# Walking toy robot with two dart launchers

**Who it is for**
- Children from about six, who want a robot that moves and shoots by itself
- Sold as a cheap gift toy, so cost decides most choices
- 60,000 a year

**What it does**
- One switch starts everything and stops everything
- It walks forward on a smooth indoor floor at 40 mm/s or more, with lights and sound
- Two launchers on the shoulders swing between upright, for loading, and level, for firing
- The darts leave by themselves near the end of the forward swing, within 15 degrees of level
- A full launcher cycle takes 12 s at most
- Arms and head can be posed by hand and stay put

**Darts**
- Two, up to 1.5 g each
- Each lands at least 0.5 m ahead on the floor
- No more than 0.05 J each, with nothing hard at the tip

**Size and mass**
- At most 270 mm tall and 230 mm wide, standing with its arms lowered
- At most 600 g with cells

**Power**
- Three AA cells (IEC LR6), 4.5 V
- About 2.2 W on average while running
- A cell put in backward must do no harm

**Safety and abuse**
- Meets EN 71-1
- The battery cover opens only with a tool
- Children will hold a leg or a launcher while it runs: the drive must give way and recover
- It will be dropped and turned upside down

**Open**
- Processes, materials and suppliers

## Design

## What the brief loads

The toy weighs about 5 N. Rolling drag of a tenth of that is 0.5 N, so walking is easy. The hard cases are a child holding a leg, two darts that must leave near level without electronics, and a price that rules out a second drive. Coordinates: x to the robot's left, y backward, z up from the floor.

## Decisions

**1. Shuffle, don't balance.** A true step stands on one foot. The legs are 28 mm from the middle and each sole reaches 25.6 mm inward, so the centre line falls outside a single sole. Soles that cross the middle would collide. Both feet therefore stay down, each on two rollers that turn forward only. A 12-tooth sawtooth wheel and a pawl that falls by its own weight lock them backward. A rib stops the pawl at 14 degrees of lift, so it can't fall over when the toy is turned up.

**2. Keep the soles level with a parallelogram.** A rigid leg swinging 8 degrees would tilt the foot and lift one roller about 6 mm (41.5 mm between axles × sin 8°). So each leg shell is one link, and a hidden acetal strut 12 mm in front is the other. A crank pin with 3 mm throw runs in the strut's slot, 21 mm above the hip: asin(3/21) = 8.2 degrees each way. The cranks stand half a turn apart.

**3. One motor for everything.** A second motor for the launchers would need its own gears, leads and control. Instead, one 130 motor drives the cranks, and two more stages turn a cam once in 10.8 crank turns. The price is that firing is tied to walking.

**4. Spur train of 115 : 1.** 28/12 × 3.6 × 3.6 × 3.8 = 115, which turns 8,000 rpm into 70 rpm. One compound gear serves in three places.
- Stride: 4 × 88.1 × 2.9/21 less 3.7 mm of pawl play = 45 mm a turn, or 52 mm/s.

**5. Clutches where children push.** The output gear sits on a sprung dog with 35 degree flanks. It is estimated to slip at about 65 mN m, and between 45 and 110 as friction varies. The stalled motor would give about 385. Each launcher has a two-leaf fork that rides out of notches in its hub at an estimated 40 mN m.

**6. Swing by cam and sectors.** A sprung lever follows the cam and rocks a cross shaft through 37 degrees. Its sectors turn the launchers by 56/20 of that, 104 degrees. The cam dwells upright for 115 of its 360 degrees, about 3 s of a 9.3 s cycle.

**7. Fire by a fixed lobe.** A solenoid would need power and timing. Here a sear in the launcher's stalk rides on the shoulder spigot and holds the dart by its neck. A 4 mm lobe, 3.4 mm off the axis, must lift it 0.85 mm: 0.55 of bite and 0.3 of play. It does so at 88 degrees from upright.

**8. Dart energy.** Spring rate: 79,000 × 0.45⁴ / (8 × 6.05³ × 8) = 0.23 N/mm. The force falls from 3.9 to 0.9 N over 13 mm, which gives 31 mJ. The head is TPE, moulded over two flanges of the ABS shaft.

**9. Cells in the back.** In the legs or feet, their leads would flex at the hips 70 times a minute. The torso takes three cells side by side in a bay 44.6 × 56.1 mm. Each plus dimple lies behind ribs, so a reversed cell makes no contact.

**10. The gearbox is the skeleton.** Its two ABS halves carry the motor, all shafts, the hip axle and both shoulder spigots, so gear centres and pivots come from one pair of mouldings. The torso is mainly a cover, though it also holds the head and the cells and ends the launchers' swing.

## Torque at each drive

| Axis | Needs | Has |
|---|---|---|
| Cranks, walking | 2 × 0.5 N × 88/21 × 3 mm = 13 mN m | 0.9 × 115 × 0.9⁴ = 68 mN m from the motor, of which the clutch passes at least 45 |
| Cranks, driving the cam | at most (90 for the return spring + 52 for the pods) × 0.4 / 10.8 / 0.81 = 6.5 mN m | the same 45 |
| Return spring, bringing the pods back from 14 degrees past level | 2 × 0.22 N × 42 mm × sin 14° × 56/20 = 13 mN m at the cross shaft | about 90 mN m |

Here 0.4 is the cam's steepest ratio on the way forward. Upright pods stand behind the shoulder and level ones above it, so the cam also lifts them: 2 × 0.22 N × 42 mm × 56/20 = 52 mN m at the start, with each pod taken as 22 g at 42 mm. Neck, shoulders, upper arms and wrists are set by hand and held by squeezed O-rings.

## Making 60,000 a year

- **Shells:** ABS, injection moulded in halves. Most cross bores lie in the parting plane or along the pull. Halves meet on piloted bosses with 2.3 × 8 tapping screws.
- **Gears, cranks, struts, sears, plungers, pegs:** acetal, moulded, because they slide on steel or ABS.
- **Visor and chest lens:** tinted PC. **Tyres:** TPE, stretched 6% over their rollers.
- **Hip axle:** 5 mm bolt steel with rolled grooves for two E-clips, hardened and zinc plated.
- **Hexagon shafts:** 3 mm stainless bar, sawn. Cranks, sectors and cam lever are pressed on.
- **Springs** are coiled; **battery contacts** are stamped and nickel plated.
- **Bought:** motor, speaker, slide switch, LEDs, pins, screws, clips, O-rings, connectors.

## Leads

The supply runs through the switch to a small board behind the chest lens, with a resettable fuse for the rail and another for the motor. The three plugs differ, so none fits the wrong socket. Only the visor's pair crosses a joint, the neck, where a lug stops the turn at 40 degrees each way.

## Assembly and service

1. Stand both hexagon shafts, each with its left hub, in the left gearbox half. Add gear shafts, motor, lever, cam, springs and gears; close the case.
2. Press on the right crank, half a turn from the left, and the right sector. Set the ring gears dot to dot.
3. Push both axles through. Close each foot round its rollers, pawls and strut, and each leg round its foot. Slide the leg on and clip it from above.
4. Fit the back shell with contacts, speaker and switch, then the head.
5. Plug in the board from the open front; screw on the chest; fit cells and door.
6. Close the launchers, slide them on their spigots, and load the darts.
7. Screw on the shoulder pegs, then fit the arms and the armour round them.

The cells come out behind one captive screw. The shells open with a screwdriver, except the cemented claw; to take a leg off, its E-clip must be pulled too. Trim and visor are cemented, and the hubs on the hexagon shafts are pressed, so the gearbox opens only once the right crank and sector are pulled off.

## Check against the brief

- **Height 270 mm:** met, 241 mm; loaded launchers sweep to about 236.
- **Width 230 mm:** met, about 208 mm.
- **Mass 600 g:** estimated 460 g with light cells and 500 with alkaline; to be weighed.
- **Walking 40 mm/s:** 52 by calculation; grip and balance to be tested. A skid under each toe catches a forward tip.
- **Cycle 12 s:** met, 9.3 s.
- **Release within 15 degrees of level:** met by calculation with sear and launcher at their limits of tolerance, 78 to 95 degrees from upright; to be tested. Sear and launcher are each held to ±0.14 mm. With a flatter lobe, 6 mm thick, 2.4 mm off the axis and pointing to 123 degrees, that would give 86 to 98 degrees as a root sum. With both at their limits a dart would need 101, while a pod that lags its cam by an estimated 5 degrees reaches only 99, so that dart would stay loaded. So the lobes on the gearbox halves are steeper and point to 111 degrees. They free a dart 16 to 33 degrees before that: the last at 111 − 16 = 95 degrees and the first, with none of the play taken up, at 111 − 33 = 78, slightly upward. The lag is still to be measured, since 4 degrees more of it would hold the last dart back. About 0.1 mm from lobe and dart would do the same: their tolerances aren't in this sum yet, and must be set and added.
- **Landing 0.5 m ahead:** about 0.8 m at the steepest downward release, 5 degrees, if the dart keeps 5 of its ideal 6 m/s; to be tested.
- **Darts of up to 1.5 g:** met, roughly 1.2 g each (about 0.7 cm³ of ABS and 0.4 cm³ of TPE).
- **0.05 J, nothing hard at the tip:** met, 0.031 J in the spring, and 5.4 mm of TPE ahead of the shaft.
- **2.2 W:** met on average: (0.35 motor + 0.04 lamps + 0.09 sound) A × 4.5 V = 2.2 W.
- **Held leg:** the clutch slips, and its dog drops back in every half turn. With the clutch at 110 mN m and the leg held at mid-swing, the crank's pin sees 110/3 = 37 N, which gives about 25 MPa in the pin and 24 in the strut, under acetal's yield of roughly 65. Near the end of the swing the crank acts as a toggle and the force rises: 67 degrees of crank from mid-swing, the pin is at yield, 25/cos 67° = 64 MPa, and nearer the end the sum has it bend. Before release it must be worked out whether the strut flexes the last 3 × (1 − sin 67°) = 0.24 mm before the pin yields; if not, crank pin and strut must be made stronger. The end of the swing is also to be tested. A clutch spring of 0.65 mm wire would press with 16 N as the dog rides out, and bring the pin to yield at 40 degrees. This one, of 0.55 mm wire, presses with 2.74 N/mm × 2.9 mm = 8 N. The clutch then holds at least 45 mN m, still twice the 20 that walking and cam need. At a carpet's edge, which is more than the smooth floor asked for, the toy may give up sooner.
- **Held launcher:** its fork slips, and finds its notches again on the way back; to be tested.
- **Switch, cover, reversed cell:** met by the layout: the supply runs through the one switch, a screw holds the door, and ribs stop a reversed cell's flat end about 0.6 mm short of the plus dimple.
- **Lights, sound:** lamps and speaker are in place, but the board's sound chip and fuses aren't drawn and have to be added.
- **Posing:** not shown; the O-rings' friction must be worked out against the weight of the arms, and how long they hold is to be tested.
- **EN 71-1 and drops:** to be tested.
- **Cost:** not costed; moulds, parts and assembly still have to be priced.

One weakness stays open. Nothing homes the launchers, so in an estimated one stop in five the sears stand lifted and the toy must run on before it can be loaded. A sensor would cure that, at a cost. The buyer must be asked whether to add it or to let the toy run on.

design.py (build123d, millimetres) builds the pieces and their assembly, and ends with product, the parts list, where each made piece names the folder of its shop programs. Its other words: bodies: what moves as one, the first standing still; joins: how the copies of a body hold; joints: a tree, each at 0 in the pose drawn; stops: copies that meet at the end of a range; loops: pins that close a linkage; couples: gears, screws, belts and cables; followers: pushed along until they touch; rolls: how it runs on the floor; springs: their two ends; cables: drawn only; order: each copy with the way it comes from, and how far; show: about six seconds of the product at work; along: threaded on before the wire is fixed; yearly: how many are made in a year; spec: the ratings, loads, sizes and flows of such a product; drives: what moves each axis; tools: tool points with their payload; tolerances: datums, sizes and fits that matter, by piece. Part 1 of 4:

FILE: design.py
"""Walking toy robot with two dart launchers.

One 130 motor drives a spur train. Its output shaft carries two cranks, which rock the struts of two parallelogram legs;
rollers with pawls turn that into steps. Two more stages turn a cam, which swings both launchers from upright to just past level,
and near level a lobe on each shoulder spigot lifts the sear. The robot's left is +x, and it looks along -y.
"""
import math
from bisect import bisect
from functools import cache
from itertools import accumulate

from build123d import *


def polar(centre, length, angle):
    return (centre[0] + length * math.cos(math.radians(angle)), centre[1] + length * math.sin(math.radians(angle)))


def bearing(start, end):
    return math.degrees(math.atan2(end[1] - start[1], end[0] - start[0]))


def mirrored(half):
    """A whole outline from its right half."""
    return [*half, *((-p[0], *p[1:]) for p in reversed(half) if p[0])]


def oblong(u0, u1, v0, v1, radius=0):
    return [(u0, v0, radius), (u1, v0, radius), (u1, v1, radius), (u0, v1, radius)]


def centred(rows):
    """Rows (station, half width, ...) of a body that is symmetric."""
    return tuple((r[0], -r[1], *r[1:]) for r in rows)


# ---------------------------------------------------------------- general
WALL = 1.6
DRAFT = 1.0
RIB_DRAFT = 0.6
SEAM = 0.2  # the line that shows between two half shells; their bosses touch
FIT = 0.2  # running clearance on a diameter
LEAD_IN = 0.4
CEMENT = 0.05
TRIM = 1.2
RELIEF = 0.6  # bands and plates that stand out of a shell

# Tapping screws 2.3 in their bosses
SCREW_D, SCREW_L = 2.3, 8
PILOT_D, CLEAR_D, WELL_D = 1.8, 2.5, 5.2
BOSS_D, WELL_BOSS_D = 4.8, 7.6
NOSE_D, NOSE_L = 4.4, 1.0  # each boss has a nose that pilots it in the other half
SEAT = 2.4  # from the seam to the screw's head

# ---------------------------------------------------------------- axes, as (y, z)
SHOULDER = (0, 168)
HIP = (13, 117)
ANKLE = (17, 29)
LINK_SPACING = 12
STRUT_HIP = (HIP[0] - LINK_SPACING, HIP[1])
STRUT_FOOT = (ANKLE[0] - LINK_SPACING, ANKLE[1])
LEG_SLANT = bearing(ANKLE, HIP)
LEG_LENGTH = math.dist(ANKLE, HIP)
CRANK_RISE, CRANK_THROW = 21, 3  # 8 degrees of swing each way
LEG_X = 28
RING_X = 42.5
LAUNCHER_LEVEL, LAUNCHER_SWING = 90, 104  # from upright

# ---------------------------------------------------------------- torso; outlines are (x, z)
TORSO_WALL = 2.0
TORSO = centred((  # height, half width, front, back, fullness in front and behind
    (96.5, 9, -4, 6, 2.2, 2.4), (98, 16, -10, 11, 2.2, 2.4), (102, 22, -19, 18, 2.0, 2.6), (108, 26, -24.5, 23, 1.9, 2.8),
    (116, 29, -27.5, 26, 1.8, 3.0), (126, 31, -29, 27.5, 1.8, 3.0), (136, 32.3, -31, 28, 1.9, 3.0), (143, 34, -32.7, 28, 2.1, 3.0),
    (150, 39, -34.3, 28, 2.2, 3.0), (158, 43, -35.3, 28, 2.3, 3.0), (168, 45, -35.3, 28, 2.4, 3.0), (177, 43.5, -33, 27.5, 2.4, 3.0),
    (184, 41, -29, 26, 2.4, 3.0), (189, 38.7, -22.5, 23.5, 2.4, 3.0), (192.5, 36.5, -15, 22, 2.6, 3.2), (196, 32, -10, 21, 3, 3.5),
    (200, 25.5, -6, 20, 3, 4), (202.5, 20.5, -3, 19.5, 3, 4)))
TORSO_SIDE, PELVIS_SIDE, BELT_Z = 37.7, 15.3, 126
TORSO_OUTLINE = mirrored([(PELVIS_SIDE, 90), (PELVIS_SIDE, 107), (25, BELT_Z), (TORSO_SIDE, BELT_Z), (TORSO_SIDE, 210)])
FLANK = [(10.8, 130), (42, 138.5), (42, 159.5), (15.5, 145, 20)]  # sunk between breastplate and belt
FLANK_DEPTH = 0.7
BELT = mirrored([(0, 101.5, 4), (21, 124.8), (42, 124.8), (42, 139.2), (10, 130.4), (8, 127)])  # it stands out, and runs down to a point under the badge
BADGE_GROOVE = 1.4
THIGH_ARCH = [(-15.5, 108), (0, 107), (20, 108), (19.5, 123, 4), (12.5, 129.2), (0, 129.8), (-9.5, 129.2), (-13.5, 119, 20)]  # (y, z)
THIGH_ARCH_X = (12.5, 34)
DECK_Z, NECK_RING_D = 195.5, 34
COWL, COWL_BACK = oblong(-17.3, 17.3, DECK_Z, 210), 16
HORN, HORN_SIDE = [(17, 187), (28.5, 187), (21.2, 202.3, 2), (17, 202.3)], [(-18.5, 186), (-13.5, 197, 8), (-6, 203), (2, 203), (2, 186)]  # the cowl's ends behind the collar; (x, z) and (y, z)
BADGE_FRAME = mirrored([(6.2, 116, 4), (10.3, 129.3, 1.5)])
BADGE = mirrored([(4.9, 117.6, 3), (8.2, 127.3, 1)])
BADGE_Y, BADGE_DEPTH, BADGE_PEG = -30.2, 1.0, (0, 122.5)
CHEST = (0, 166)
CHEST_RING_D, CHEST_SEAT_Y = 24.2, -31.5
LENS_D, LENS_FLANGE_D, LENS_Y = 13, 15.6, -36
GATE_SCAR = 0.6  # the room for it round the lens's flange
COLLAR = mirrored([(0, -16.2, 24), (16, -10.6, 22), (26.8, 6.3), (17.6, 12.5), (11.3, -0.8, 11), (0, -4.1, 13)])  # on the slope of the chest
COLLAR_SLOPE = ((0, -24, 186), (0, -1, 0.6))
COLLAR_PEGS = [(-14.5, 182.5), (14.5, 182.5)]
PEG_D = 2.5
TORSO_SCREWS = [(side * x, z, depth) for side in (-1, 1) for x, z, depth in ((30.5, 186, 13), (30.7, 153, 16), (5.5, 100.8, 8))]  # and the pilot's depth

# The back, with its bay for three IEC LR6 cells
PACK = mirrored([(7.5, 117, 3), (14, 123.8, 2), (25.5, 123.8, 4), (25.5, 193, 5)])
PACK_Y, PACK_CORE = 30, [(4.6, 119), (6.8, 119), (12.2, 124.6), (4.6, 124.6)]
BAY_X, BAY_Z, BAY_FLOOR, BAY_WALL = 22.3, (126.9, 183), 14.7, 1.4
CELL_D, CELL_L, CELL_PITCH, CELL_Y = 14.3, 50.3, 14.8, 22.2
CELLS = ((-1, -1), (0, 1), (1, -1))  # column, and the way that the plus end points
CONTACT_T, CONTACT_SLOT, CONTACT_RIB = 0.3, 0.8, 1.1
CONTACT_W, CONTACT_H, BARB, BARB_Y = 13.4, PACK_Y - BAY_FLOOR - FIT, 0.2, 4  # the door shuts them in, and the barbs bite so far into the slot's ends
DIMPLE_D, DIMPLE_H = 3, 1  # it meets a plus pip, or centres a spring; it lies behind the ribs, so a cell put in backward makes no contact
BRIDGE_CELLS = (-CELL_PITCH / 2, CELL_PITCH / 2)
TAIL_X, TAIL_W, TAIL_L = 3.5, 2.4, 4.5
DOOR_T, DOOR_TAB_X, DOOR_TAB_W, DOOR_TOP, DOOR_SLIDE = 2, 18, 8, 188.6, 1.8
DOOR_RIB_T, DOOR_RIB_H = 1.3, 4
DOOR = mirrored([(6.5, 118.3, 3), (13.2, 125.2, 2), (24, 125.2, 3), (24, DOOR_TOP, 1), (13, DOOR_TOP, 1), (11.5, 183.9, 1)])
DOOR_SCREW, DOOR_SCREW_D, DOOR_SCREW_L = (0, 122.3), 2.5, 8
NUT_AF, NUT_H, NUT_Y = 5, 2, 27.9  # ISO 4032 M2.5
RETAINER_D, RETAINER_T = 5, 0.4  # keeps the screw in the door
SPEAKER, SPEAKER_D, SPEAKER_Y, SPEAKER_H = (0, 177.5), 27, 12.8, 4.5
SPEAKER_SLOTS = [(185.3, 8.5), (188, 5.5)]  # height, half length
SWITCH, SWITCH_Y, SWITCH_BODY, SWITCH_TRAVEL = (0, 108.7), 19.3, (12.7, 6.7, 6.4), 2.2  # SS12D10
KNOB, SWITCH_PITCH, SWITCH_PIN_L = (3.9, 3, 5), 4.7, 4.5
WIRE_CLIP_X, WIRE_CLIP_Z, WIRE_CLIP_GAP = 18.5, (166, 137), 1  # they keep the leads clear of sector and strut
GEAR_KEEPER = oblong(30.3, 31.6, 164, 176)

# The board behind the chest lens
BOARD_Z, BOARD_T, BOARD_Y = (144.5, 177), 1.0, -29.1  # its headers stay 0.6 from the gearbox
BOARD = mirrored([(10.8, BOARD_Z[0], 1), (15.5, 152, 1), (15.5, BOARD_Z[1], 2)])
BOARD_PEG_Z, BOARD_PEG_D, BOARD_PAD_R, BOARD_PLAY = (156.5, 173.5), 3, 10.3, 0.3  # it lies on two pegs of the gearbox, under four pads of the chest
CHEST_LED_X, LED_PITCH, LEAD_HOLE, SOCKET_HOLE = 2.25, 2.54, 0.9, 0.75
# Side-entry headers JST PH and ZH: pitch, width beyond the outer pins, depth, height, from the mouth to the pins
PH, ZH = (2, 3.9, 7.6, 4.8, 6.25), (1.5, 4.5, 6, 3.7, 5.65)
SOCKETS = {"Harness": (-4, -1, 4, PH), "Motor": (6.5, -1, 2, PH), "Visor": (-9, 1, 2, ZH)}  # x, the edge that it opens to, ways, series; each plug fits one socket only
PLUG_OUT = 1.8

# ---------------------------------------------------------------- head
HEAD = centred((
    (198.7, 7, -12, 4, 2.2), (200.5, 12.5, -17, 9, 2.2), (203.5, 16.3, -20.5, 13.5, 2.1), (209, 18.8, -23.3, 18.5, 2.1), (217, 19.8, -24.5, 21, 2.1),
    (224, 19.6, -23, 21, 2.1), (229, 18.3, -20, 19, 2), (233.5, 15.2, -16, 15.5, 2), (238.5, 8.7, -9.5, 9.5, 2), (240.7, 2.8, -3.2, 3.2, 2)))
JAW_NOTCH = [(11.3, 195), (11.3, 204.8, 0.8), (22, 200.5), (22, 195)]  # on each side of the chin
EAR = (0, 219)
EAR_BOSS = [(11, 15), (10.3, 20.3, 0.8), (8.9, 20.6), (8.3, 21.7, 0.5), (0, 21.9)]  # radius, x
EAR_ROOM = [(9.3, 14), (7, 19.7), (0, 19.9)]
EAR_CAP_D, EAR_CAP_H, EAR_STEM_D = 14.2, 1.9, 4
VISOR = mirrored([(0, 208.3, 5), (6.5, 213.2, 8), (15.8, 215.6, 3), (15.8, 226.3, 2.5), (0, 230.2, 45)])
VISOR_FLANGE, VISOR_BACK = oblong(-11, 11, 208, 231, 4), -11.3
NECK_D, NECK_STEM_D, NECK_FLANGE_D, NECK_BORE = 22, 15, 20, 12
NECK_TURN, NECK_LUG, NECK_LUG_R = 40, 5, 12.5
UNDER_DECK = DECK_Z - TORSO_WALL - 0.3
HEAD_SCREWS = [(0, 234.3, 10), (0, 204, 14)]
VISOR_LED = (0, 219)

# ---------------------------------------------------------------- leg and foot: x from the seam, outlines are (y, z)
LEG = (  # height, front, back, inner side, outer side, fullness
    (24, -16, 37, -24.3, 23, 2.5), (35, -15.5, 35.5, -24.3, 22.7, 2.5), (44, -14.7, 33, -22.8, 20.8, 2.4), (56, -14.5, 28, -19, 16.5, 2.4),
    (67, -16.3, 24.5, -17, 14.4, 2.4), (77, -18, 23.5, -16.8, 13.5, 2.4), (86, -19, 24, -17.7, 13.6, 2.4), (96, -18.3, 24, -17.3, 13.1, 2.4),
    (108, -15, 22.7, -16.5, 11.7, 2.4), (117, -10.7, 20.3, -15.5, 9, 2.4), (122, -6, 16.5, -13.5, 5.5, 2.4), (124.5, 0, 10.5, -10, 2.5, 2.4))
THIGH_FLAT, PELVIS_CENTRE, PELVIS_R = -12, (3, 140), 46
THIGH_RIB = oblong(-1, 4.5, 101, 118, 2.7)
KNEE, KNEE_DISC_D, KNEE_DISC_X = (7, 76.5), 20, (-18.8, 16.5)
KNEE_CAP = ((66.5, -15, -4, -5, 2.5, 2.4), (69, -18, -3, -10, 6.8, 2.6), (75, -19.3, -2, -13, 9.8, 2.8), (81, -19.2, -3, -10.8, 7.6, 2.8), (83, -17.8, -4, -7, 4, 2.6))
KNEE_PAD = [(0, 69.6, 9), (6.5, 70.3, 5), (6.5, 81, 4), (0, 81.3, 9), (-9.9, 81, 4), (-9.9, 70.3, 6)]  # (x, z)
LEG_BANDS = [[(-25, 87), (-13, 85.5, 10), (-7, 80.5, 5), (5, 80.5), (5, 77.2), (-25, 77.2)],
             [(-25, 75.8), (5, 75.8), (5, 72.5), (-8, 72.5, 3), (-13, 64.5, 6), (-25, 62)],
             [(-22, 45), (-11, 42.5, 12), (-1.5, 33.5, 3), (2, 34), (7, 46.5, 12), (27, 46.5, 12), (32, 36), (42, 41), (42, 20), (-22, 20)]]
HEM = [(-22, 39), (-12, 36, 10), (-1, 28.5, 8), (28, 28.5, 8), (42, 35), (42, 10), (-22, 10)]
ANKLE_DISC_D, ANKLE_DISC_X, ANKLE_GAP = 27, (-25.7, 24.7), (-21.3, 21)
LEG_SCREWS = [(-14.8, 88.5, 7), (-4.5, 42.5, 12), (15, 102, 8), (25, 51, 8)]
STRUT_X, STRUT_T, STRUT_W = -9, 3, (6.4, 9, 8)  # its widths at the foot, the hip and the crank
HIP_AXLE_D, HIP_AXLE_L, HIP_FIT, STRUT_AXLE_D, STRUT_AXLE_L, AXLE_SEAT, EYE_WALL = 5, 64, 0.15, 4, 55, 0.05, 1.8  # both pass right through the gearbox
HIP_AXLE_END = [(HIP_AXLE_D / 2, HIP_AXLE_L / 2 - 0.6), (HIP_AXLE_D / 2 - 0.4, HIP_AXLE_L / 2), (0, HIP_AXLE_L / 2)]
CLIP_D, CLIP_BORE, CLIP_T, CLIP_X = 9, 4, 0.7, -1.1  # E-clip DIN 6799 - 4, in a slot at the thigh's seam
CLIP_GROOVE = (LEG_X + CLIP_X, LEG_X + CLIP_X + CLIP_T + 0.05)
ANKLE_PIN_D, ANKLE_PIN_L, ANKLE_BOSS_X, STRUT_PIN_L, STRUT_PIN_X = 3, 45, 19.5, 20, -14
SOLE_Z = 1.5
TOE_SKID, TOE_SKID_W = [(-33.9, 2.5), (-33.3, 0.6), (-31, 0.6), (-29.5, 2.5)], 8  # catches it when it rocks forward
FOOT = (
    (-1, -34.3, 45.5, -24.3, 24.1, 2.6), (5, -35.7, 47, -25.6, 25.4, 2.6), (10.3, -34.9, 46.3, -25, 24.8, 2.6), (12.3, -33.9, 43.5, -22.6, 22.4, 2.7),
    (14.3, -32.5, 40, -20.7, 20.4, 2.8), (20.5, -26.3, 36, -19.7, 19.4, 2.8), (25, -20.5, 33, -19, 18.7, 2.7), (28.5, -13.5, 31, -18, 17.6, 2.6),
    (33, -4, 28, -16, 15.5, 2.6), (36, 3, 24, -12, 11.5, 2.6))
FOOT_POST = oblong(-12, -2, -6.8, 6.8, 4.8)  # (y, x)
FOOT_POST_Z = 35
INSTEP = [(-31, 20.1), (-19.5, 20.1, 8), (-15, 14.5), (-3.5, 14.5), (-1.5, 19, 8), (4.5, 24.5), (0.5, 28.3), (-10.5, 23.3, 12), (-26, 26.7)]
FOOT_SCREWS = [(-24.8, 16.8, 8), (27, 21, 8)]
TYRE_D, TYRE_W, ROLLER_D, ROLLER_L, AXLE_D, AXLE_L = 14, 6.8, 10, 13, 2, 24
TYRE_BORE = 8.5  # stretched 6% on its roller
ROLLERS = [(-17.5, TYRE_D / 2), (24, TYRE_D / 2)]
RATCHET_R, RATCHET_TEETH, RATCHET_W = (4.6, 5.6), 12, 3
PAWL_PIVOT, PAWL_PIN_D = (8.5, 6.2), 2.2  # from the roller's axis
PAWL_BACK, PAWL_LIFT = (-5, 1.8), 14  # the corner that meets a rib of the foot, so that the pawl can't fall over

# ---------------------------------------------------------------- launcher, drawn level, from the ring's centre
RING_D, RING_W, POD_WALL = 49, 9, 1.5
BARREL_Z, MUZZLE_Y, POD_TAIL = 42, -40, 28.5
STALK = 14.5
POD = [(0, POD_TAIL), (7, 28.2, 3), (11, 24, 8), (15.9, -16.5), (16.5, -17.1), (16.5, -21.5, 9), (12.6, -29.2), (11.9, -29.4), (11.4, -30.6, 0.8), (9.7, -31), (9, -34.6, 2),
       (6, -35.2), (5.6, MUZZLE_Y + 0.2), (0, MUZZLE_Y)]  # radius, y
POD_ROOM = [(0, 27), (6.3, 26.7, 2), (9.5, 23.5, 6), (15, -20.5, 10), (10.8, -28.8, 3), (8.2, -29.7), (7.6, -33.2), (4.4, -33.7), (4.1, -38.3), (0, -38.5)]
POD_RIB = [(0, -16), (15.5, -16.1), (17.6, -16.9), (17.7, -22.5, 7), (13.4, -30.6, 1.5), (0, -31.6)]
POD_RIB_PLAN = mirrored([(2, -33), (4.8, -15)])  # across, y
SADDLE, SADDLE_SIDE = [(0, 21), (11.9, 20.5), (16.3, -15.5), (0, -16)], oblong(-14, 18, BARREL_Z - 22, BARREL_Z - 7.5, 5.5)  # a plate round the top of the stalk
LOBE_D, LOBE_R = 6.2, 5.1
POD_DISC, POD_DISC_D, POD_DISC_X, POD_NUB_Y = 15, 13, 14.6, 21.5
POD_SCREWS = [(-20, BARREL_Z + 10, 8), (-20, BARREL_Z - 10, 8)]
RING_PINS = [polar((0, 0), 20.6, angle) for angle in (0, 180, 270)]
HUB_D, HUB_LUG, HUB_LUG_R = 16, 4, 11
BARREL_D, GUIDE_D = 4.6, 4.3  # at the muzzle, and at the sear
DART_D, DART_L, DART_HEAD_D, DART_HEAD_L, DART_NECK_D = 4, 60, 8.8, 12, 2.8
DART_TAIL_Y = MUZZLE_Y - 0.3 + DART_L - DART_HEAD_L
DART_FLANGE_D, DART_FLANGES = 6, ((1.8, 3), (5.2, 6.6))  # they anchor the soft head, which is moulded over them
STROKE, PLUNGER_D, PLUNGER_FLANGE_D, PLUNGER_FLANGE_T, PLUNGER_TAIL = 13, 3.6, 6.8, 1.5, 8.5
SEAR_T, SEAR_TIP, SEAR_LIFT, SEAR_STEM_W, SEAR_HEAD_W, SEAR_HEAD = 2.5, 4, 1.5, 4, 9, (36.5, 47)
SEAR_SLOT, GUIDE_T, SEAR_ROOF, SEAR_BITE = 2.9, 1.3, 53, 0.55
SEAR_TOOTH = BARREL_Z + DART_D / 2 - SEAR_BITE
PLUNGER_Y = SEAR_SLOT / 2 + GUIDE_T + STROKE  # the front of its flange, cocked

# ---------------------------------------------------------------- shoulder armour, from the shoulder axis
SWIVEL_TILT, SWIVEL_ROOT = 15, (68.9, -4)
ARMOUR_X, ARMOUR_WALL = 47.4, 2
ARMOUR = ((46, 0, 22.9, 0), (49.5, 0, 24.5, 2), (54, 0, 25.5, 6), (59, 0, 25.1, 12), (62.3, -0.5, 23.6, 16), (64, -1.5, 20, 17), (64.4, -3, 12, 17))  # x, z, radius, tilt
ARMOUR_ROOM = ((46, 0, 21.2, 0), (49.8, 0, 22.9, 2), (54, 0, 23.9, 6), (58.6, 0, 23.5, 12), (61.3, -0.3, 22.3, 16), (62.5, -1.1, 19.3, 17), (62.8, -2.6, 11, 17))
EPAULETTE = ((12, 57, 68.3, -12, 12, 2.6), (15, 54.5, 70.8, -19, 19, 2.8), (19.5, 51, 71.8, -19, 19, 2.8), (24, 50, 70.3, -14.5, 14.5, 2.6), (27.3, 52.3, 67.5, -9.5, 9.5, 2.3), (29.2, 56.5, 63.5, -3.5, 3.5, 2))
COLLAR_D = 30
EPAULETTE_RIDGE, EPAULETTE_RIDGE_SIDE = oblong(57.5, 65, 13.5, 30, 2), mirrored([(21.3, 9), (21.3, 17.5, 3), (15.6, 24.6, 10), (6, 28)])  # (x, z) and (y, z)
ARMOUR_SCREWS = [(62, 18.5, 12), (61, -14.3, 7)]  # a driver passes the upright pod to both
JOURNAL_D, CORD, GLAND, FLANGE_D, FLANGE_T = 12, 1.5, 2.5, 15, 1.5  # friction joints on O-rings of 1.5, squeezed by a sixth
BEARING_L, LAND, BEARING_W, CONE = 3.8, 1, 19, 0.2  # a hard land on each side of the O-ring; a drafted face lies CONE deep at the bore
FLANGE_DEPTH = CONE + BEARING_L + 0.15
PEG_X, PEG_END, PEG_RIB_T = 47.2, 54.8, 1.6
PEG_FLANGE_X = ARMOUR_X + BEARING_L + FIT
SHOULDER_RANGE = {"left": (-225, 57.5), "right": (-202.5, 76.5)}
ARMOUR_POSE = {"left": 21, "right": -12}
ARM_POSE = {"left": -1, "right": 13}

# ---------------------------------------------------------------- arm: x outward, y back along the forearm, z to its front, from the elbow
ELBOW_BEND, ARM_SKEW = 45, 10
ROOT, ROOT_FLANGE_T, ROOT_WALL = (-14.8, 17, 12.5), 2.6, 2.6
UPPER_ARM = ((-4, -9, 10, -12, 11, 2.1, 2.1, 0), (0.5, -11, 8.7, -12, 12.5, 2.1, 2.1, 0), (5.3, -15, 5.4, -9.5, 17.5, 2.1, 2.1, 6.2), (10, -20, 2, -5, 21.5, 2.1, 2.1, 12.5),
             (17, -24, -2.5, 0.5, 24, 2.1, 2.1, 12.5), (23, -24, -7.5, 3.5, 22.5, 2.1, 2.1, 12.5), (28, -21, -13, 9, 16.5, 2.1, 2.1, 12.5))
FOREARM = [(0, 0.3), (13.3, -0.3, 1.5), (14.8, -3.7), (16.2, -4.2), (21.3, -17, 25), (19.7, -34, 6), (15.6, -40.5)]  # radius, y
FOREARM_ROOM = [(0, -1.3), (12.1, -1.8), (15.2, -5.8), (19.7, -17.3, 23), (18.2, -33.5, 5)]
CUFF = {"left": [(14.9, -41), (16, -42, 1.2), (16, -45, 2), (12, -45.6), (0, -46)], "right": [(15.15, -40.6), (15.7, -41.2), (15.7, -45.2), (14.1, -47.4), (0, -47.8)]}
CUFF_ROOM = {"left": [(13, -41), (12.5, -41.85), (0, -42.15)], "right": [(15.4, -37.9), (0, -38.3)]}
WRIST_Y = {"left": -46, "right": -37.8}
DISC_Y, DISC_D, DISC_X = -23.5, 15.5, 24
ARM_SCREWS = [(-13, -28, 9), (13, -28, 9), (0, -5.5, 11)]
ELBOW_PLATE, ELBOW_PLATE_W = [(0, -4.3), (15, -4.5), (17.5, -4.9, 0.6), (19.7, -10.2, 0.6), (17, -10.9), (0, -11.2)], 13  # four of them
SIDE_PLATE = [(0, -30), (20.6, -30.3), (20.8, -35, 5), (17.3, -42, 1), (0, -42.5)]
TOP_GUN, TOP_GUN_D, TOP_GUN_Y = 25.3, 9.6, (-13.5, -35)
CANNON_D, CANNON_FLANGE_D, CANNON_L, CANNON_CORD_Y = 26, 30, 19.5, -42
CANNON_BARREL_D, CANNON_BARREL_R, CANNON_TIP = 6.6, 4.2, 25
PALM = ((-25, -8.3, -1, -8.8, 8.8, 3.5), (-22.5, -7.5, 3.8, -9.8, 9.8, 4), (-18.5, 1, 8.6, -10.3, 10.3, 4), (-13, 2.7, 11.5, -10.8, 10.8, 4),
        (-8, -1.5, 12.2, -11.3, 11.3, 3.5), (-4, -8.5, 12.2, -11.3, 11.3, 2.8), (1, -10.8, 11.8, -11, 11, 2.3))
THUMB = ((-16.5, -16, -12.5, -2.3, 2.3, 2.5), (-14.5, -17.8, -10.3, -4.3, 4.3, 2.8), (-9.5, -17.3, -8.8, -4.6, 4.6, 2.8), (-5.5, -14.5, -5, -4.8, 4.8, 2.8), (-1.5, -9.5, -1, -5, 5, 2.8))
CLAW_PINS = [(7, -12.5), (-5, -4.2)]
KNUCKLES = [((6, -13.5), 6.4, 12), ((-4.5, -3.6), 6.2, 11.4)]  # place, diameter, height

# ---------------------------------------------------------------- gearbox, as (y, z)
MODULE, SHIFT, BACKLASH = 0.5, 0.35, 0.06  # the backlash is in the teeth; with all play taken up, the contact ratio stays over 1.2
MOTOR_TEETH, FIRST_TEETH, PINION_TEETH, WHEEL_TEETH, OUTPUT_TEETH, TIMING_TEETH = 12, 28, 10, 36, 38, 12
WALK_RATIO = FIRST_TEETH / MOTOR_TEETH * (WHEEL_TEETH / PINION_TEETH) ** 2 * OUTPUT_TEETH / PINION_TEETH  # 115 : 1
CAM_RATIO = WHEEL_TEETH / TIMING_TEETH * WHEEL_TEETH / PINION_TEETH  # 10.8 strides to a cycle of the launchers
RING_MODULE, RING_TEETH, RING_SPAN, SECTOR_TEETH, SECTOR_SPAN = 0.8, 20, 7, 56, 8
CRANK = polar(STRUT_HIP, CRANK_RISE, LEG_SLANT)
LOWER_SHAFT = polar(CRANK, MODULE * (OUTPUT_TEETH + PINION_TEETH) / 2, 90)
CAM_SHAFT = polar(LOWER_SHAFT, MODULE * (WHEEL_TEETH + PINION_TEETH) / 2, 160)
FIRST_SHAFT = polar(CAM_SHAFT, MODULE * (WHEEL_TEETH + PINION_TEETH) / 2, 90)
MOTOR = polar(FIRST_SHAFT, MODULE * (MOTOR_TEETH + FIRST_TEETH) / 2, 90)
CROSS_SHAFT = polar(SHOULDER, RING_MODULE * (RING_TEETH + SECTOR_TEETH) / 2, 242)
SHAFT_D, SHAFT_L, GEAR_FIT = 2, 30, 0.1
HEX_AF, HEX_GRIP, HEX_BITE, HEX_SLIP = 3, 0.04, 0.2, 0.04  # pressed hubs are tight on the flats; in those at the ends, the corners cut in as a knurl does
GEAR_HUB_D, WHEEL_W, PINION_W, HUB_L, END_PLAY = 3.7, 2.5, 4.2, 1.7, 0.1
FIRST_X, FIRST_L, SECOND_X, THIRD_X, OUTPUT_X, OUTPUT_W = -15.5, 6.3, -12.3, -8.4, -5.2, 3.5
TIMING_X = THIRD_X + WHEEL_W + PINION_W + HUB_L + END_PLAY
CAM_HUB_X = SECOND_X + WHEEL_W + PINION_W + HUB_L + END_PLAY
CAM_WHEEL_X, CAM_X, CAM_W, LEVER_X, LEVER_T = 2.9, 7.3, 2.5, 10, 2.2
CLUTCH_D, CLUTCH_L, DOG_H, DOG_FLANK = 11, 4.8, 0.5, 35
STUB_D, STUB_L, SLEEVE_D, SLEEVE_BOSS_D = 6, 2.2, 4.8, 7.2  # the clutch hub's two ends: for the output gear, and toward the crank
CAM_LOW, FOLLOWER_D, LEVER_L, LEVER_W, LEVER_HUB_L = 2.8, 3, 10.4, (6.8, 4.2), 5.7
LEVER_TAIL, TAIL_ANGLE, SPRING_X, SPRING_ROOM, SEAT_WALL = 6.4, 6, 9.8, 2.45, 1.2
CAM_TIMING = (115, 145, 5, 95)  # degrees: upright for loading, forward, at the end of the swing, back
CAM_WAIT = 30
SECTOR_SWING = LAUNCHER_SWING * RING_TEETH / SECTOR_TEETH
CRANK_HUB_D, CRANK_HUB_X, CRANK_D, CRANK_PIN_D, HEX_END, CROSS_END = 6.4, LEVER_X + LEVER_T, 11, 3, 17.5, 20
HUB_SHOULDER_X, HUB_BOSS_D, HUB_PLAY = 16.5, 9, {1: 0.2, -1: 0.8}  # the left half alone locates both hexagon shafts; the right leaves room for their sawn length
SECTOR_X, SECTOR_T, RING_GEAR_X, RING_GEAR_W, RING_SLEEVE_D, MARK_D = 22.6, 2, 23, 3.5, 13.8, 0.8
SECTOR_NECK = 11  # its arm is as narrow as the hub so far out, where the strut's top swings past
LEAF_L, LEAF_T, LEAF_W, YOKE_T, NOSE_H, NOSE_FLANK = 9, 0.9, 3.2, 1.8, 0.65, 50  # the ring gear's fork, which is the launcher's slip clutch
HUB_X = RING_GEAR_X + RING_GEAR_W + FIT
MOTOR_X, MOTOR_D, MOTOR_FLATS, MOTOR_L, MOTOR_SHAFT_L, MOTOR_TAG = -9, 20, 15, 25, 9.5, 2.2  # a 130 motor
MOTOR_PLAY, CRADLE_X, CRADLE_WALL = 0.3, -5, 1.2
MOTOR_PINION_X, MOTOR_PINION_W = -15.7, 4.6
CASE = [(17.6, 112.4, 4), (17.6, 121.3, 2), (12.2, 125.3, 2), (12.2, 152, 4), (7.6, 161, 4), (7.6, 185.5, 4), (-22.7, 185.5, 8), (-22.7, 129, 6), (-12, 112.4, 4)]
CASE_WALL, CASE_X, CASE_LOW_X, CASE_STEP = 1.5, 17.5, 14, 147
CASE_SCREWS = [(3.4, 181.2, 14), (-7.9, 119.5, 11), (7, 124.3, 11)]
CASE_PEG_Z, CASE_PEG_D, CASE_PEG_Y = (134, 181), 4, (-23.7, -27)
SPIGOT_D, SPIGOT_X, SPIGOT_END_D, SPIGOT_AF, SPIGOT_TIP = 11, 39.6, 7.8, 6.2, 51
PEG_SCREW_D, PEG_SCREW_L, PEG_PILOT_D = 2.9, 13, 2.3
TRIP_D, TRIP_R, TRIP_ANGLE, TRIP_END = 4, 3.4, 111, 45  # a steep lobe: at the limits of tolerance the sear lets go at 78 to 95 degrees, and a lagging pod still reaches 99
TRIP_PLAY = 0.3  # so much of the lobe's lift goes into the play of ring, sear and dart
TRIP_BAND = 0.14  # plus or minus, on the sear from tip to tooth and on the launcher from hub to barrel: both set where the dart leaves
SPRINGS = {  # wire, outside diameter, active coils, free length
    "Clutch spring": (0.55, 4.9, 4, 9.4), "Return spring": (0.6, 4.5, 10, 15.8), "Cell spring": (0.4, 4.7, 3, 8.5),
    "Launch spring": (0.45, 6.5, 8, 26.5), "Sear spring": (0.25, 2.7, 6, 7.2)}
YEARLY = 60000

# ---------------------------------------------------------------- shapes that many pieces share

def spot(axes, *values):
    """The point with these values on the axes named, such as "zyx"."""
    return Vector(*(values[axes.index(name)] for name in "xyz"))


def lean(depth, angle=DRAFT):
    return abs(depth) * math.tan(math.radians(angle))


def outline(axes, corners, level=0.0, grow=0.0):
    """A closed wire through corners (u, v, radius) on the first two axes, at level on the third, grown all round."""
    flat = [Vector(c[0], c[1]) for c in corners]
    hand = math.copysign(1, sum(a.cross(b).Z for a, b in zip(flat, flat[1:] + flat[:1])))
    place = lambda p: spot(axes, p.X, p.Y, level)
    turns = []
    for k, corner in enumerate(corners):
        come, go = (flat[k] - flat[k - 1]).normalized(), (flat[(k + 1) % len(flat)] - flat[k]).normalized()
        turn = math.atan2(come.cross(go).Z, come.dot(go))
        out = Vector((come + go).Y, -(come + go).X).normalized() * hand
        side = math.copysign(1, turn * hand)
        tip = flat[k] + out * (grow / math.cos(turn / 2))
        radius = max(corner[2] + grow * side, 0.2) if corner[2:] and corner[2] else 0
        back = radius * abs(math.tan(turn / 2))
        turns.append((tip - come * back, tip - out * (side * radius * (1 / math.cos(turn / 2) - 1)), tip + go * back))
    edges = []
    for (start, middle, end), following in zip(turns, turns[1:] + turns[:1]):
        if (end - start).length > 1e-6:
            edges.append(Edge.make_three_point_arc(place(start), place(middle), place(end)))
        edges.append(Edge.make_line(place(end), place(following[0])))
    return Wire(edges)


def prism(axes, corners, *levels, draft=0.0, grow=0.0):
    """The outline drawn through two or three levels. It has its size at the last level but one, and narrows from there by draft (a negative draft widens it)."""
    return Solid.make_loft([outline(axes, corners, level, grow - lean(level - levels[-2], draft)) for level in levels], ruled=True)


def turned(axes, centre, profile):
    """The profile (radius, level, corner radius) revolved about the third axis, which passes through centre."""
    face = Face(outline(axes[0] + axes[2] + axes[1], [(centre[0] + p[0], *p[1:]) for p in profile], centre[1]))
    axis = Axis(spot(axes, *centre, 0), spot(axes, 0, 0, 1))
    return Solid.revolve(face, 360, axis)


def post(axes, centre, d, start, end, draft=0.0):
    """A round post or hole of diameter d at start, which widens toward end by draft."""
    return turned(axes, centre, [(0, start), (d / 2, start), (d / 2 + lean(end - start, draft), end), (0, end)])


def eased(rows, count):
    """Rows at even steps, on curves that pass through the given ones and never overshoot them."""
    steps = [math.hypot(b[0] - a[0], max(abs(v - u) for u, v in zip(a[1:5], b[1:5]))) for a, b in zip(rows, rows[1:])]
    rates = [[(v - u) / h for u, v in zip(a, b)] for a, b, h in zip(rows, rows[1:], steps)]
    slopes = [rates[0], *([2 * p * q / (p + q) if p * q > 0 else 0 for p, q in zip(a, b)] for a, b in zip(rates, rates[1:])), rates[-1]]
    run, out = [0, *accumulate(steps)], []
    for i in range(count):
        s = run[-1] * i / (count - 1)
        k = min(bisect(run, s), len(steps)) - 1
        t, h = (s - run[k]) / steps[k], steps[k]
        out.append([(1 + 2 * t) * (1 - t) ** 2 * a + t * (1 - t) ** 2 * h * p + t * t * (3 - 2 * t) * b + t * t * (t - 1) * h * q
                    for a, b, p, q in zip(rows[k], rows[k + 1], slopes[k], slopes[k + 1])])
    return out


def section(axes, station, u0, u1, low, high, full_low, full_high, seam):
    """One section of a sculpted body: u0 to u1 wide on the seam, low to high across it. Fullness 2 is an ellipse and 6 nearly square; both halves lean in from the seam."""
    middle, half, edges = (u0 + u1) / 2, (u1 - u0) / 2, []
    for rise, power in ((low - seam, full_low), (high - seam, full_high)):
        slant, fine = min(lean(rise, 2 * DRAFT), 0.6 * half), []
        for k in range(401):
            c, up = math.cos(k * math.pi / 400), math.sin(k * math.pi / 400) ** (2 / power) if 0 < k < 400 else 0
            fine.append(complex(middle + (half - slant * up) * math.copysign(abs(c) ** (2 / power), c), seam + rise * up))
        run = [0, *accumulate(abs(b - a) for a, b in zip(fine, fine[1:]))]
        marks = [(bisect(run, s := run[-1] * k / 12) - 1, s) for k in range(1, 12)]
        points = [fine[0], *(fine[i] + (fine[i + 1] - fine[i]) * (s - run[i]) / (run[i + 1] - run[i]) for i, s in marks), fine[-1]]
        ways = [spot(axes, 0, -slant, way * rise).normalized() * (run[-1] / 12) for way in (1, -1)]
        edges.append(Edge.make_spline([spot(axes, station, p.real, p.imag) for p in points], ways, parameters=list(range(13)), scale=False))
    return Wire(edges)


@cache
def sculpted(axes, rows, inset=0.0, open_start=False):
    """A smooth body lofted along the first axis through rows (station, u0, u1, low, high, fullness low, fullness high, seam); the mould opens along the third axis.
    With inset it lies that far inside (a room) or, if negative, outside (a trim)."""
    rows = [(*r[:6], r[6] if r[6:] else r[5], r[7] if r[7:] else 0) for r in rows]
    fine, even = eased(rows, 1500), eased(rows, max(12, 2 * len(rows)))
    first, last = rows[0][0], rows[-1][0]
    start, end = first + (-abs(inset) / 2 if open_start else inset * (1 if inset > 0 else 0.5)), last - inset * (1 if inset > 0 else 0.5)
    sections = []
    for row in even:
        station = start + (row[0] - first) * (end - start) / (last - first)
        if inset:
            near = [(r, math.copysign(math.sqrt(inset ** 2 - (r[0] - station) ** 2), inset)) for r in fine if abs(r[0] - station) < abs(inset)]
            pick = min if inset > 0 else max
            sides = [way * pick(way * r[i] - depth for r, depth in near) for i, way in ((1, -1), (2, 1), (3, -1), (4, 1))]
            row = [station, *sides, *min(near, key=lambda n: abs(n[0][0] - station))[0][5:]]
        sections.append(section(axes, *row))
    body = Solid.make_loft(sections)
    if inset < 0 or any(r[7] for r in rows):
        return body
    return body & prism(axes, oblong(start + 0.02, end - 0.02, -99, 99), -60, 0, 60, draft=DRAFT)  # its flat ends lean too


def spindle(axes, centre, half):
    """A revolved body that is the same on both sides of the seam, from the profile of one side."""
    return turned(axes, centre, [*((p[0], -p[1], *p[2:]) for p in reversed(half)), *half])


def rib(axes, corners, reach):
    """A rib across the seam, which thickens toward both shells."""
    return prism(axes, corners, -reach, 0, reach, draft=-RIB_DRAFT)


def pillar(axes, centre, d, reach):
    """A round boss across the seam, which thickens toward both shells."""
    wide = d / 2 + lean(reach, RIB_DRAFT)
    return turned(axes, centre, [(0, -reach), (wide, -reach), (d / 2, 0), (wide, reach), (0, reach)])


def pin_hole(centre, d, start, end):
    """For a cross pin, through two halves: it has its size at both ends, and widens to the seam."""
    return turned("yzx", centre, [(0, start), (d / 2, start), (d / 2 + lean(max(-start, end), RIB_DRAFT), 0), (d / 2, end), (0, end)])


def belted(start, start_d, end, end_d):
    """Two circles and the tapered web between them."""
    line = bearing(start, end)
    turn = math.degrees(math.acos((start_d - end_d) / 2 / math.dist(start, end)))
    tail, nose = [polar(start, start_d / 2, line + a) for a in (turn, 180, -turn)], [polar(end, end_d / 2, line + a) for a in (-turn, 0, turn)]
    return Face(Wire([Edge.make_three_point_arc(*tail), Edge.make_line(tail[-1], nose[0]), Edge.make_three_point_arc(*nose), Edge.make_line(nose[-1], tail[0])]))


def hexagon(af, angle=0, centre=(0, 0)):
    return [polar(centre, af / math.sqrt(3), angle + 60 * k) for k in range(6)]


def screw_bosses(axes, screws, way, reach):
    """For each screw a wide boss on the side `way`, which takes its head, and a slim one on the other."""
    flare = lean(reach, RIB_DRAFT)
    return [turned(axes, s[:2], [(0, -way * reach), (BOSS_D / 2 + flare, -way * reach), (BOSS_D / 2, 0), (WELL_BOSS_D / 2, 0),
                                 (WELL_BOSS_D / 2 + flare, way * reach), (0, way * reach)]) for s in screws]


def seam_plane(axes, way):
    return Plane(spot(axes, 0, 0, way * SEAM / 2), z_dir=spot(axes, 0, 0, way))


def wells(axes, screws, way, reach):
    """Socket for the nose, clearance hole and the well for the head."""
    socket = NOSE_D / 2 + 0.05
    return [turned(axes, s[:2], [(0, 0), (socket + 0.3, 0), (socket, way * 0.4), (socket, way * NOSE_L), (CLEAR_D / 2, way * NOSE_L), (CLEAR_D / 2, way * SEAT),
                                 (WELL_D / 2, way * SEAT), (WELL_D / 2 + lean(reach, RIB_DRAFT), way * reach), (0, way * reach)]) for s in screws]


def noses(axes, screws, way):
    return [post(axes, s[:2], NOSE_D - 0.2, way * NOSE_L, -way * SEAM, 5 * DRAFT) for s in screws]


def pilots(axes, screws, way):
    return [post(axes, s[:2], PILOT_D + 0.1, way * NOSE_L, -way * s[2], -RIB_DRAFT) for s in screws]


def other_side(piece):
    with BuildPart() as twin:
        add(piece)
        mirror(about=Plane.YZ, mode=Mode.REPLACE)
    return twin.part


# ---------------------------------------------------------------- torso

def bay_end(level, way):
    """The ribs that hold the contacts against one end of the bay: one at each side, and a tee between the single contact and the bridge."""
    face, back = level + way * CONTACT_SLOT, level + way * (CONTACT_SLOT + CONTACT_RIB)
    middle, web, wing = -way * CELL_PITCH / 2, (CELL_PITCH - CONTACT_W) / 2, 2
    tee = [(middle + u, v) for u, v in mirrored([(web, level - way), (web, face), (wing, face), (wing, back)])]
    edge = CELL_PITCH + CONTACT_W / 2
    hooks = [[(side * u, v) for u, v in ((edge, level - way), (BAY_X + 1, level - way), (BAY_X + 1, back), (edge - 1.3, back), (edge - 1.3, face), (edge, face))] for side in (-1, 1)]
    return [prism("xzy", corners, BAY_FLOOR - 0.5, CELL_Y + 1, draft=RIB_DRAFT) for corners in (tee, *hooks)]


def collar_region(grow=0.0):
    return Plane(COLLAR_SLOPE[0], x_dir=(1, 0, 0), z_dir=COLLAR_SLOPE[1]) * prism("xyz", COLLAR, -14, 10, grow=grow)


def horn(side, inset=0.0):
    """One end of the cowl, or the room in it."""
    front = prism("xzy", [(side * p[0], *p[1:]) for p in HORN], -1, -25, draft=DRAFT, grow=-inset)
    return (front & prism("yzx", HORN_SIDE, -35, 35, grow=-inset)) - collar_region(inset + FIT)


@cache
def torso_shell():
    """Both halves as one hollow body, with the openings that lie in the seam."""
    with BuildPart() as room:
        add(sculpted("zxy", TORSO, TORSO_WALL))
        add(prism("xzy", TORSO_OUTLINE, -45, 0, 45, draft=DRAFT, grow=-TORSO_WALL), mode=Mode.INTERSECT)
        add(post("xyz", (0, 0), NECK_RING_D - 2 * TORSO_WALL, 185, DECK_Z + 1))
        add([horn(side, WALL) for side in (-1, 1)])
        add(prism("xzy", COWL, -45, 0, 45, draft=-DRAFT, grow=TORSO_WALL), mode=Mode.SUBTRACT)
        add(prism("xzy", oblong(-BAY_X - BAY_WALL, BAY_X + BAY_WALL, BAY_Z[0] + 5, 191.3, 3), PACK_Y - WALL, 12, draft=-RIB_DRAFT))
        add(screw_bosses("xzy", TORSO_SCREWS, 1, 35), mode=Mode.SUBTRACT)
    with BuildPart() as shell:
        add(sculpted("zxy", TORSO))
        add(sculpted("zxy", TORSO, -RELIEF) & (prism("xzy", BELT, -45, 0, 45, draft=DRAFT) - prism("xzy", BADGE_FRAME, -20, -45, draft=-DRAFT, grow=BADGE_GROOVE)))
        add([horn(side) for side in (-1, 1)])
        add(prism("xzy", TORSO_OUTLINE, -45, 0, 45, draft=DRAFT), mode=Mode.INTERSECT)
        for side in (-1, 1):
            add(prism("xzy", [(side * p[0], *p[1:]) for p in FLANK], -45, 0, 45, draft=-DRAFT) - sculpted("zxy", TORSO, FLANK_DEPTH), mode=Mode.SUBTRACT)
        add(post("xyz", (0, 0), NECK_RING_D, 185, DECK_Z + 1))
        add(prism("xzy", COWL, COWL_BACK, -40, draft=-DRAFT), mode=Mode.SUBTRACT)
        add(prism("xzy", BADGE_FRAME, BADGE_Y, -22, draft=-10))
        add(prism("xzy", PACK, PACK_Y, 15, draft=-3 * DRAFT))
        add(room.part, mode=Mode.SUBTRACT)
        add(post("xyz", (0, 0), NECK_STEM_D + GLAND, 191.8, DECK_Z + 1), mode=Mode.SUBTRACT)
        for side in (-1, 1):
            add(prism("yzx", THIGH_ARCH, *(side * x for x in THIGH_ARCH_X)), mode=Mode.SUBTRACT)
            add(post("yzx", SHOULDER, HUB_D + 4 * FIT, side * 34.7, side * 40), mode=Mode.SUBTRACT)
            # The lug on the launcher's hub swings in this arc, and stops at its ends
            apex = polar(SHOULDER, -(HUB_LUG / 2 + 0.05) / math.sin(math.radians(LAUNCHER_SWING / 2)), LAUNCHER_SWING / 2)
            fan = [apex, *(polar(apex, 2 * HUB_LUG_R, share * LAUNCHER_SWING) for share in (0, 0.5, 1))]
            add(prism("yzx", fan, side * 34.7, side * 40) & post("yzx", SHOULDER, 2 * HUB_LUG_R + 1.6, side * 34, side * 41), mode=Mode.SUBTRACT)
    return shell.part

def make_torso_front():
    inside = sculpted("zxy", TORSO, TORSO_WALL - FLANK_DEPTH / 2)
    with BuildPart() as front:
        add(torso_shell())
        split(bisect_by=seam_plane("xzy", -1))
        add(noses("xzy", TORSO_SCREWS, 1))
        add(pilots("xzy", TORSO_SCREWS, 1), mode=Mode.SUBTRACT)
        # Seat of the chest ring with its pads for the board, and sockets for the gearbox's pegs
        add(post("xzy", CHEST, CHEST_RING_D + 2 * WALL, CHEST_SEAT_Y + 1.4, -40, DRAFT) & inside)
        add([post("xzy", polar(CHEST, BOARD_PAD_R, angle), PEG_D, BOARD_Y - BOARD_PLAY, CHEST_SEAT_Y + 1, DRAFT) for angle in range(45, 360, 90)])
        add([post("xzy", (0, z), CASE_PEG_D + 3, CASE_PEG_Y[0], -40, DRAFT) & inside for z in CASE_PEG_Z])
        stop = NECK_LUG_R * math.sin(math.radians(NECK_TURN)) + NECK_LUG / 2 * math.cos(math.radians(NECK_TURN)) + 0.05
        add([prism("xzy", oblong(side * stop, side * (stop + WALL), UNDER_DECK - 1.5, DECK_Z - 1.5), -6, -25, draft=-RIB_DRAFT) & sculpted("zxy", TORSO, 0.3) for side in (-1, 1)])  # for the neck's lug
        add(post("xzy", CHEST, CHEST_RING_D + FIT, CHEST_SEAT_Y, -40, DRAFT), mode=Mode.SUBTRACT)
        add(post("xzy", CHEST, LENS_D, -40, -25), mode=Mode.SUBTRACT)
        add([post("xzy", (0, z), CASE_PEG_D + 0.1, CASE_PEG_Y[1] - 0.6, CASE_PEG_Y[0], 2 * DRAFT) for z in CASE_PEG_Z], mode=Mode.SUBTRACT)
        add(prism("xzy", BADGE, BADGE_Y + BADGE_DEPTH, BADGE_Y - 1, draft=-DRAFT, grow=0.1), mode=Mode.SUBTRACT)
        add([post("xzy", place, PEG_D + 0.1, -40, -18) for place in (*COLLAR_PEGS, BADGE_PEG)], mode=Mode.SUBTRACT)
    return front.part


def make_torso_back():
    bay = oblong(-BAY_X, BAY_X, *BAY_Z)
    inside = sculpted("zxy", TORSO, TORSO_WALL - FLANK_DEPTH / 2)
    switch = oblong(*(SWITCH[0] + k * SWITCH_BODY[0] / 2 for k in (-1, 1)), *(SWITCH[1] + k * SWITCH_BODY[1] / 2 for k in (-1, 1)))
    rim = SPEAKER_D / 2
    with BuildPart() as back:
        add(torso_shell())
        split(bisect_by=seam_plane("xzy", 1))
        add(wells("xzy", TORSO_SCREWS, 1, 35), mode=Mode.SUBTRACT)
        # Speaker seat, with its way out above the bay
        add(turned("xzy", SPEAKER, [(rim + 0.2, SPEAKER_Y - 2), (rim + 1.3, SPEAKER_Y - 2), (rim + 1.5, PACK_Y - 1), (rim - 1.5, PACK_Y - 1), (rim - 1.2, SPEAKER_Y), (rim + 0.1, SPEAKER_Y)]))
        add([prism("xzy", oblong(-half, half, z - 0.65, z + 0.65, 0.6), PACK_Y - 3, PACK_Y + 1) for z, half in SPEAKER_SLOTS], mode=Mode.SUBTRACT)
        # Battery bay
        add(prism("xzy", bay, BAY_FLOOR - BAY_WALL, PACK_Y - 1, draft=-DRAFT, grow=BAY_WALL))
        add([prism("xzy", oblong(x - 0.7, x + 0.7, 130, 150), CASE[2][0] - lean(8, RIB_DRAFT), BAY_FLOOR - 1) for x in (-8, 8)])
        add(prism("xzy", bay, BAY_FLOOR, PACK_Y + 1, draft=-RIB_DRAFT), mode=Mode.SUBTRACT)
        for level, way in ((BAY_Z[0], 1), (BAY_Z[1], -1)):
            add(bay_end(level, way))
            x = -way * (CELL_PITCH + TAIL_X)
            add(prism("xzy", oblong(x - TAIL_W / 2 - 0.3, x + TAIL_W / 2 + 0.3, level, level + way * 1.2), BAY_FLOOR - 3, BAY_FLOOR), mode=Mode.SUBTRACT)
        # Forks for the leads, and ribs that keep the ring gears in mesh until the launchers are on
        for z in WIRE_CLIP_Z:
            add([prism("xzy", oblong(x - 0.5, x + 0.5, z - 2, z + 2), BAY_FLOOR - BAY_WALL - 3.2, BAY_FLOOR - 1) for x in (WIRE_CLIP_X + side * (WIRE_CLIP_GAP + 1) / 2 for side in (-1, 1))])
        add([prism("xzy", [(side * x, z) for x, z, _ in GEAR_KEEPER], HUB_D / 2 + 0.7, 30, draft=-RIB_DRAFT) & inside for side in (-1, 1)])
        # Door: slots for its tabs, the pocket of its nut, and room for the retaining washer
        for x in (-DOOR_TAB_X, DOOR_TAB_X):
            add(prism("xzy", oblong(x - DOOR_TAB_W / 2 - 0.3, x + DOOR_TAB_W / 2 + 0.3, DOOR_TOP - DOOR_SLIDE - DOOR_T - 0.1, DOOR_TOP + 0.1), PACK_Y - 4.5, PACK_Y + 1), mode=Mode.SUBTRACT)
        add(prism("xzy", hexagon(NUT_AF + 0.1, centre=DOOR_SCREW), NUT_Y, 20, draft=-RIB_DRAFT), mode=Mode.SUBTRACT)
        add(post("xzy", DOOR_SCREW, DOOR_SCREW_D + 0.4, 25, PACK_Y + 1), mode=Mode.SUBTRACT)
        add([prism("xzy", [(side * x, z) for x, z in PACK_CORE], PACK_Y - TORSO_WALL, 20, draft=-DRAFT) for side in (-1, 1)], mode=Mode.SUBTRACT)
        add(post("xzy", DOOR_SCREW, RETAINER_D + 0.6, PACK_Y - RETAINER_T - 0.2, PACK_Y + 1), mode=Mode.SUBTRACT)
        # Switch pocket
        add(prism("xzy", switch, SWITCH_Y - 2.8, 30, draft=-DRAFT, grow=1.3) & inside)
        add(prism("xzy", switch, SWITCH_Y, 0, draft=-RIB_DRAFT, grow=CEMENT), mode=Mode.SUBTRACT)
        reach, half = (SWITCH_TRAVEL + KNOB[0]) / 2 + 0.4, KNOB[1] / 2 + 0.3
        add(prism("xzy", oblong(SWITCH[0] - reach, SWITCH[0] + reach, SWITCH[1] - half, SWITCH[1] + half), SWITCH_Y, 30, draft=-3), mode=Mode.SUBTRACT)
        add(prism("xzy", switch, SWITCH_Y + 1.3, 30, draft=-3, grow=-0.4), mode=Mode.SUBTRACT)  # sunk for the fingertip
    return back.part


def make_battery_door():
    face, under, tip = PACK_Y + DOOR_T, PACK_Y - WALL - 0.1, DOOR_TOP + DOOR_SLIDE - 0.1
    tab = [(PACK_Y + 0.5, DOOR_TOP - DOOR_T), (PACK_Y + 0.5, DOOR_TOP), (under, DOOR_TOP, 0.2), (under, tip - LEAD_IN),
           (under - LEAD_IN, tip), (under - DOOR_T, tip), (under - DOOR_T, DOOR_TOP - DOOR_T, 0.6)]
    with BuildPart() as door:
        add(prism("xzy", DOOR, PACK_Y, face, draft=8))
        add([prism("yzx", tab, x - DOOR_TAB_W / 2, x + DOOR_TAB_W / 2) for x in (-DOOR_TAB_X, DOOR_TAB_X)])
        for x in BRIDGE_CELLS:  # ribs between the cells
            add(prism("xzy", oblong(x - DOOR_RIB_T / 2, x + DOOR_RIB_T / 2, BAY_Z[0] + DOOR_SLIDE + 0.6, BAY_Z[1] - 0.6), PACK_Y + 0.5, PACK_Y - DOOR_RIB_H, draft=DRAFT))
        add([prism("xzy", oblong(-8, 8, z, z + 1.2, 0.5), face - 0.5, face + 0.5) for z in (132, 135, 138)])  # thumb grip
        add(post("xzy", DOOR_SCREW, DOOR_SCREW_D + FIT, PACK_Y - 1, face + 1), mode=Mode.SUBTRACT)
    return door.part


def make_collar_trim():
    with BuildPart() as collar:
        add((sculpted("zxy", TORSO, -TRIM) & collar_region()) - sculpted("zxy", TORSO))
        add(post("xzy", CHEST, CHEST_RING_D + FIT, -25, -40, DRAFT), mode=Mode.SUBTRACT)
        add([post("xzy", place, PEG_D, -26.5, -40) & sculpted("zxy", TORSO, -TRIM / 2) for place in COLLAR_PEGS])
    return collar.part


def make_chest_ring():
    with BuildPart() as ring:
        add(turned("xzy", CHEST, [(LENS_FLANGE_D / 2 + GATE_SCAR, CHEST_SEAT_Y), (CHEST_RING_D / 2, CHEST_SEAT_Y), (CHEST_RING_D / 2 - 0.1, -37.5), (11, -37.5),
                                  (LENS_D / 2 + 0.1, -33.6), (LENS_D / 2 + 0.1, CHEST_SEAT_Y - 1), (LENS_FLANGE_D / 2 + GATE_SCAR, CHEST_SEAT_Y - 1)]))
        add(sculpted("zxy", TORSO, -TRIM), mode=Mode.INTERSECT)
    return ring.part


def make_chest_lens():
    rim, height, wall = LENS_D / 2, CHEST_SEAT_Y - LENS_Y, 1.1
    with BuildPart() as lens:
        with BuildSketch(Plane.XZ):
            with BuildLine():
                Polyline((rim - wall, 1.5), (rim - wall, 0), (LENS_FLANGE_D / 2, 0), (LENS_FLANGE_D / 2, 1), (rim, 1), (rim, 2.1))
                TangentArc((0, height), (rim, 2.1), tangent=(1, 0))
                Line((0, height), (0, height - wall))
                TangentArc((0, height - wall), (rim - wall, 1.5), tangent=(1, 0))
            make_face()
        revolve(axis=Axis.Z)
    return lens.part


def make_belt_badge():
    with BuildPart() as badge:
        add(prism("xzy", BADGE, BADGE_Y + BADGE_DEPTH, BADGE_Y - 0.4, draft=8))
        add(post("xzy", BADGE_PEG, PEG_D, BADGE_Y + 0.5, BADGE_Y + 4))
    return badge.part


# ---------------------------------------------------------------- head

@cache
def head_shell():
    under = UNDER_DECK
    neck = [(0, under - 1.5), (NECK_FLANGE_D / 2, under - 1.3), (NECK_FLANGE_D / 2, under), (NECK_STEM_D / 2, under + 0.1), (NECK_STEM_D / 2, DECK_Z),
            (NECK_D / 2, DECK_Z + 0.2), (NECK_D / 2, 204), (0, 204)]
    throat = [(0, under - 3), (NECK_BORE / 2, under - 3), (NECK_BORE / 2, DECK_Z + 1.5), (NECK_D / 2 - WALL, DECK_Z + 1.8), (NECK_D / 2 - WALL, 205), (0, 205)]
    notches = lambda grow: [prism("xzy", [(side * p[0], *p[1:]) for p in JAW_NOTCH], -30, 0, 30, draft=-DRAFT, grow=grow) for side in (-1, 1)]
    with BuildPart() as room:
        add(sculpted("zxy", HEAD, WALL))
        add(notches(WALL), mode=Mode.SUBTRACT)
        add(turned("xyz", (0, 0), throat))
        add(spindle("yzx", EAR, EAR_ROOM))
        add(screw_bosses("xzy", HEAD_SCREWS, 1, 26), mode=Mode.SUBTRACT)
    with BuildPart() as shell:
        add(sculpted("zxy", HEAD))
        add(notches(0), mode=Mode.SUBTRACT)
        add(turned("xyz", (0, 0), neck))
        add(spindle("yzx", EAR, EAR_BOSS))
        add(room.part, mode=Mode.SUBTRACT)
        add(post("yzx", EAR, EAR_STEM_D + 0.1, -25, 25), mode=Mode.SUBTRACT)
    return shell.part


def make_head_front():
    with BuildPart() as front:
        add(head_shell())
        split(bisect_by=seam_plane("xzy", -1))
        add(prism("xzy", oblong(-NECK_LUG / 2, NECK_LUG / 2, UNDER_DECK - 1.3, UNDER_DECK), -NECK_LUG_R, -NECK_STEM_D / 2))  # stops the head's turn
        add(prism("xzy", VISOR, -7.5, -30, draft=-RIB_DRAFT), mode=Mode.SUBTRACT)
        add(noses("xzy", HEAD_SCREWS, 1))
        add(pilots("xzy", HEAD_SCREWS, 1), mode=Mode.SUBTRACT)
    return front.part
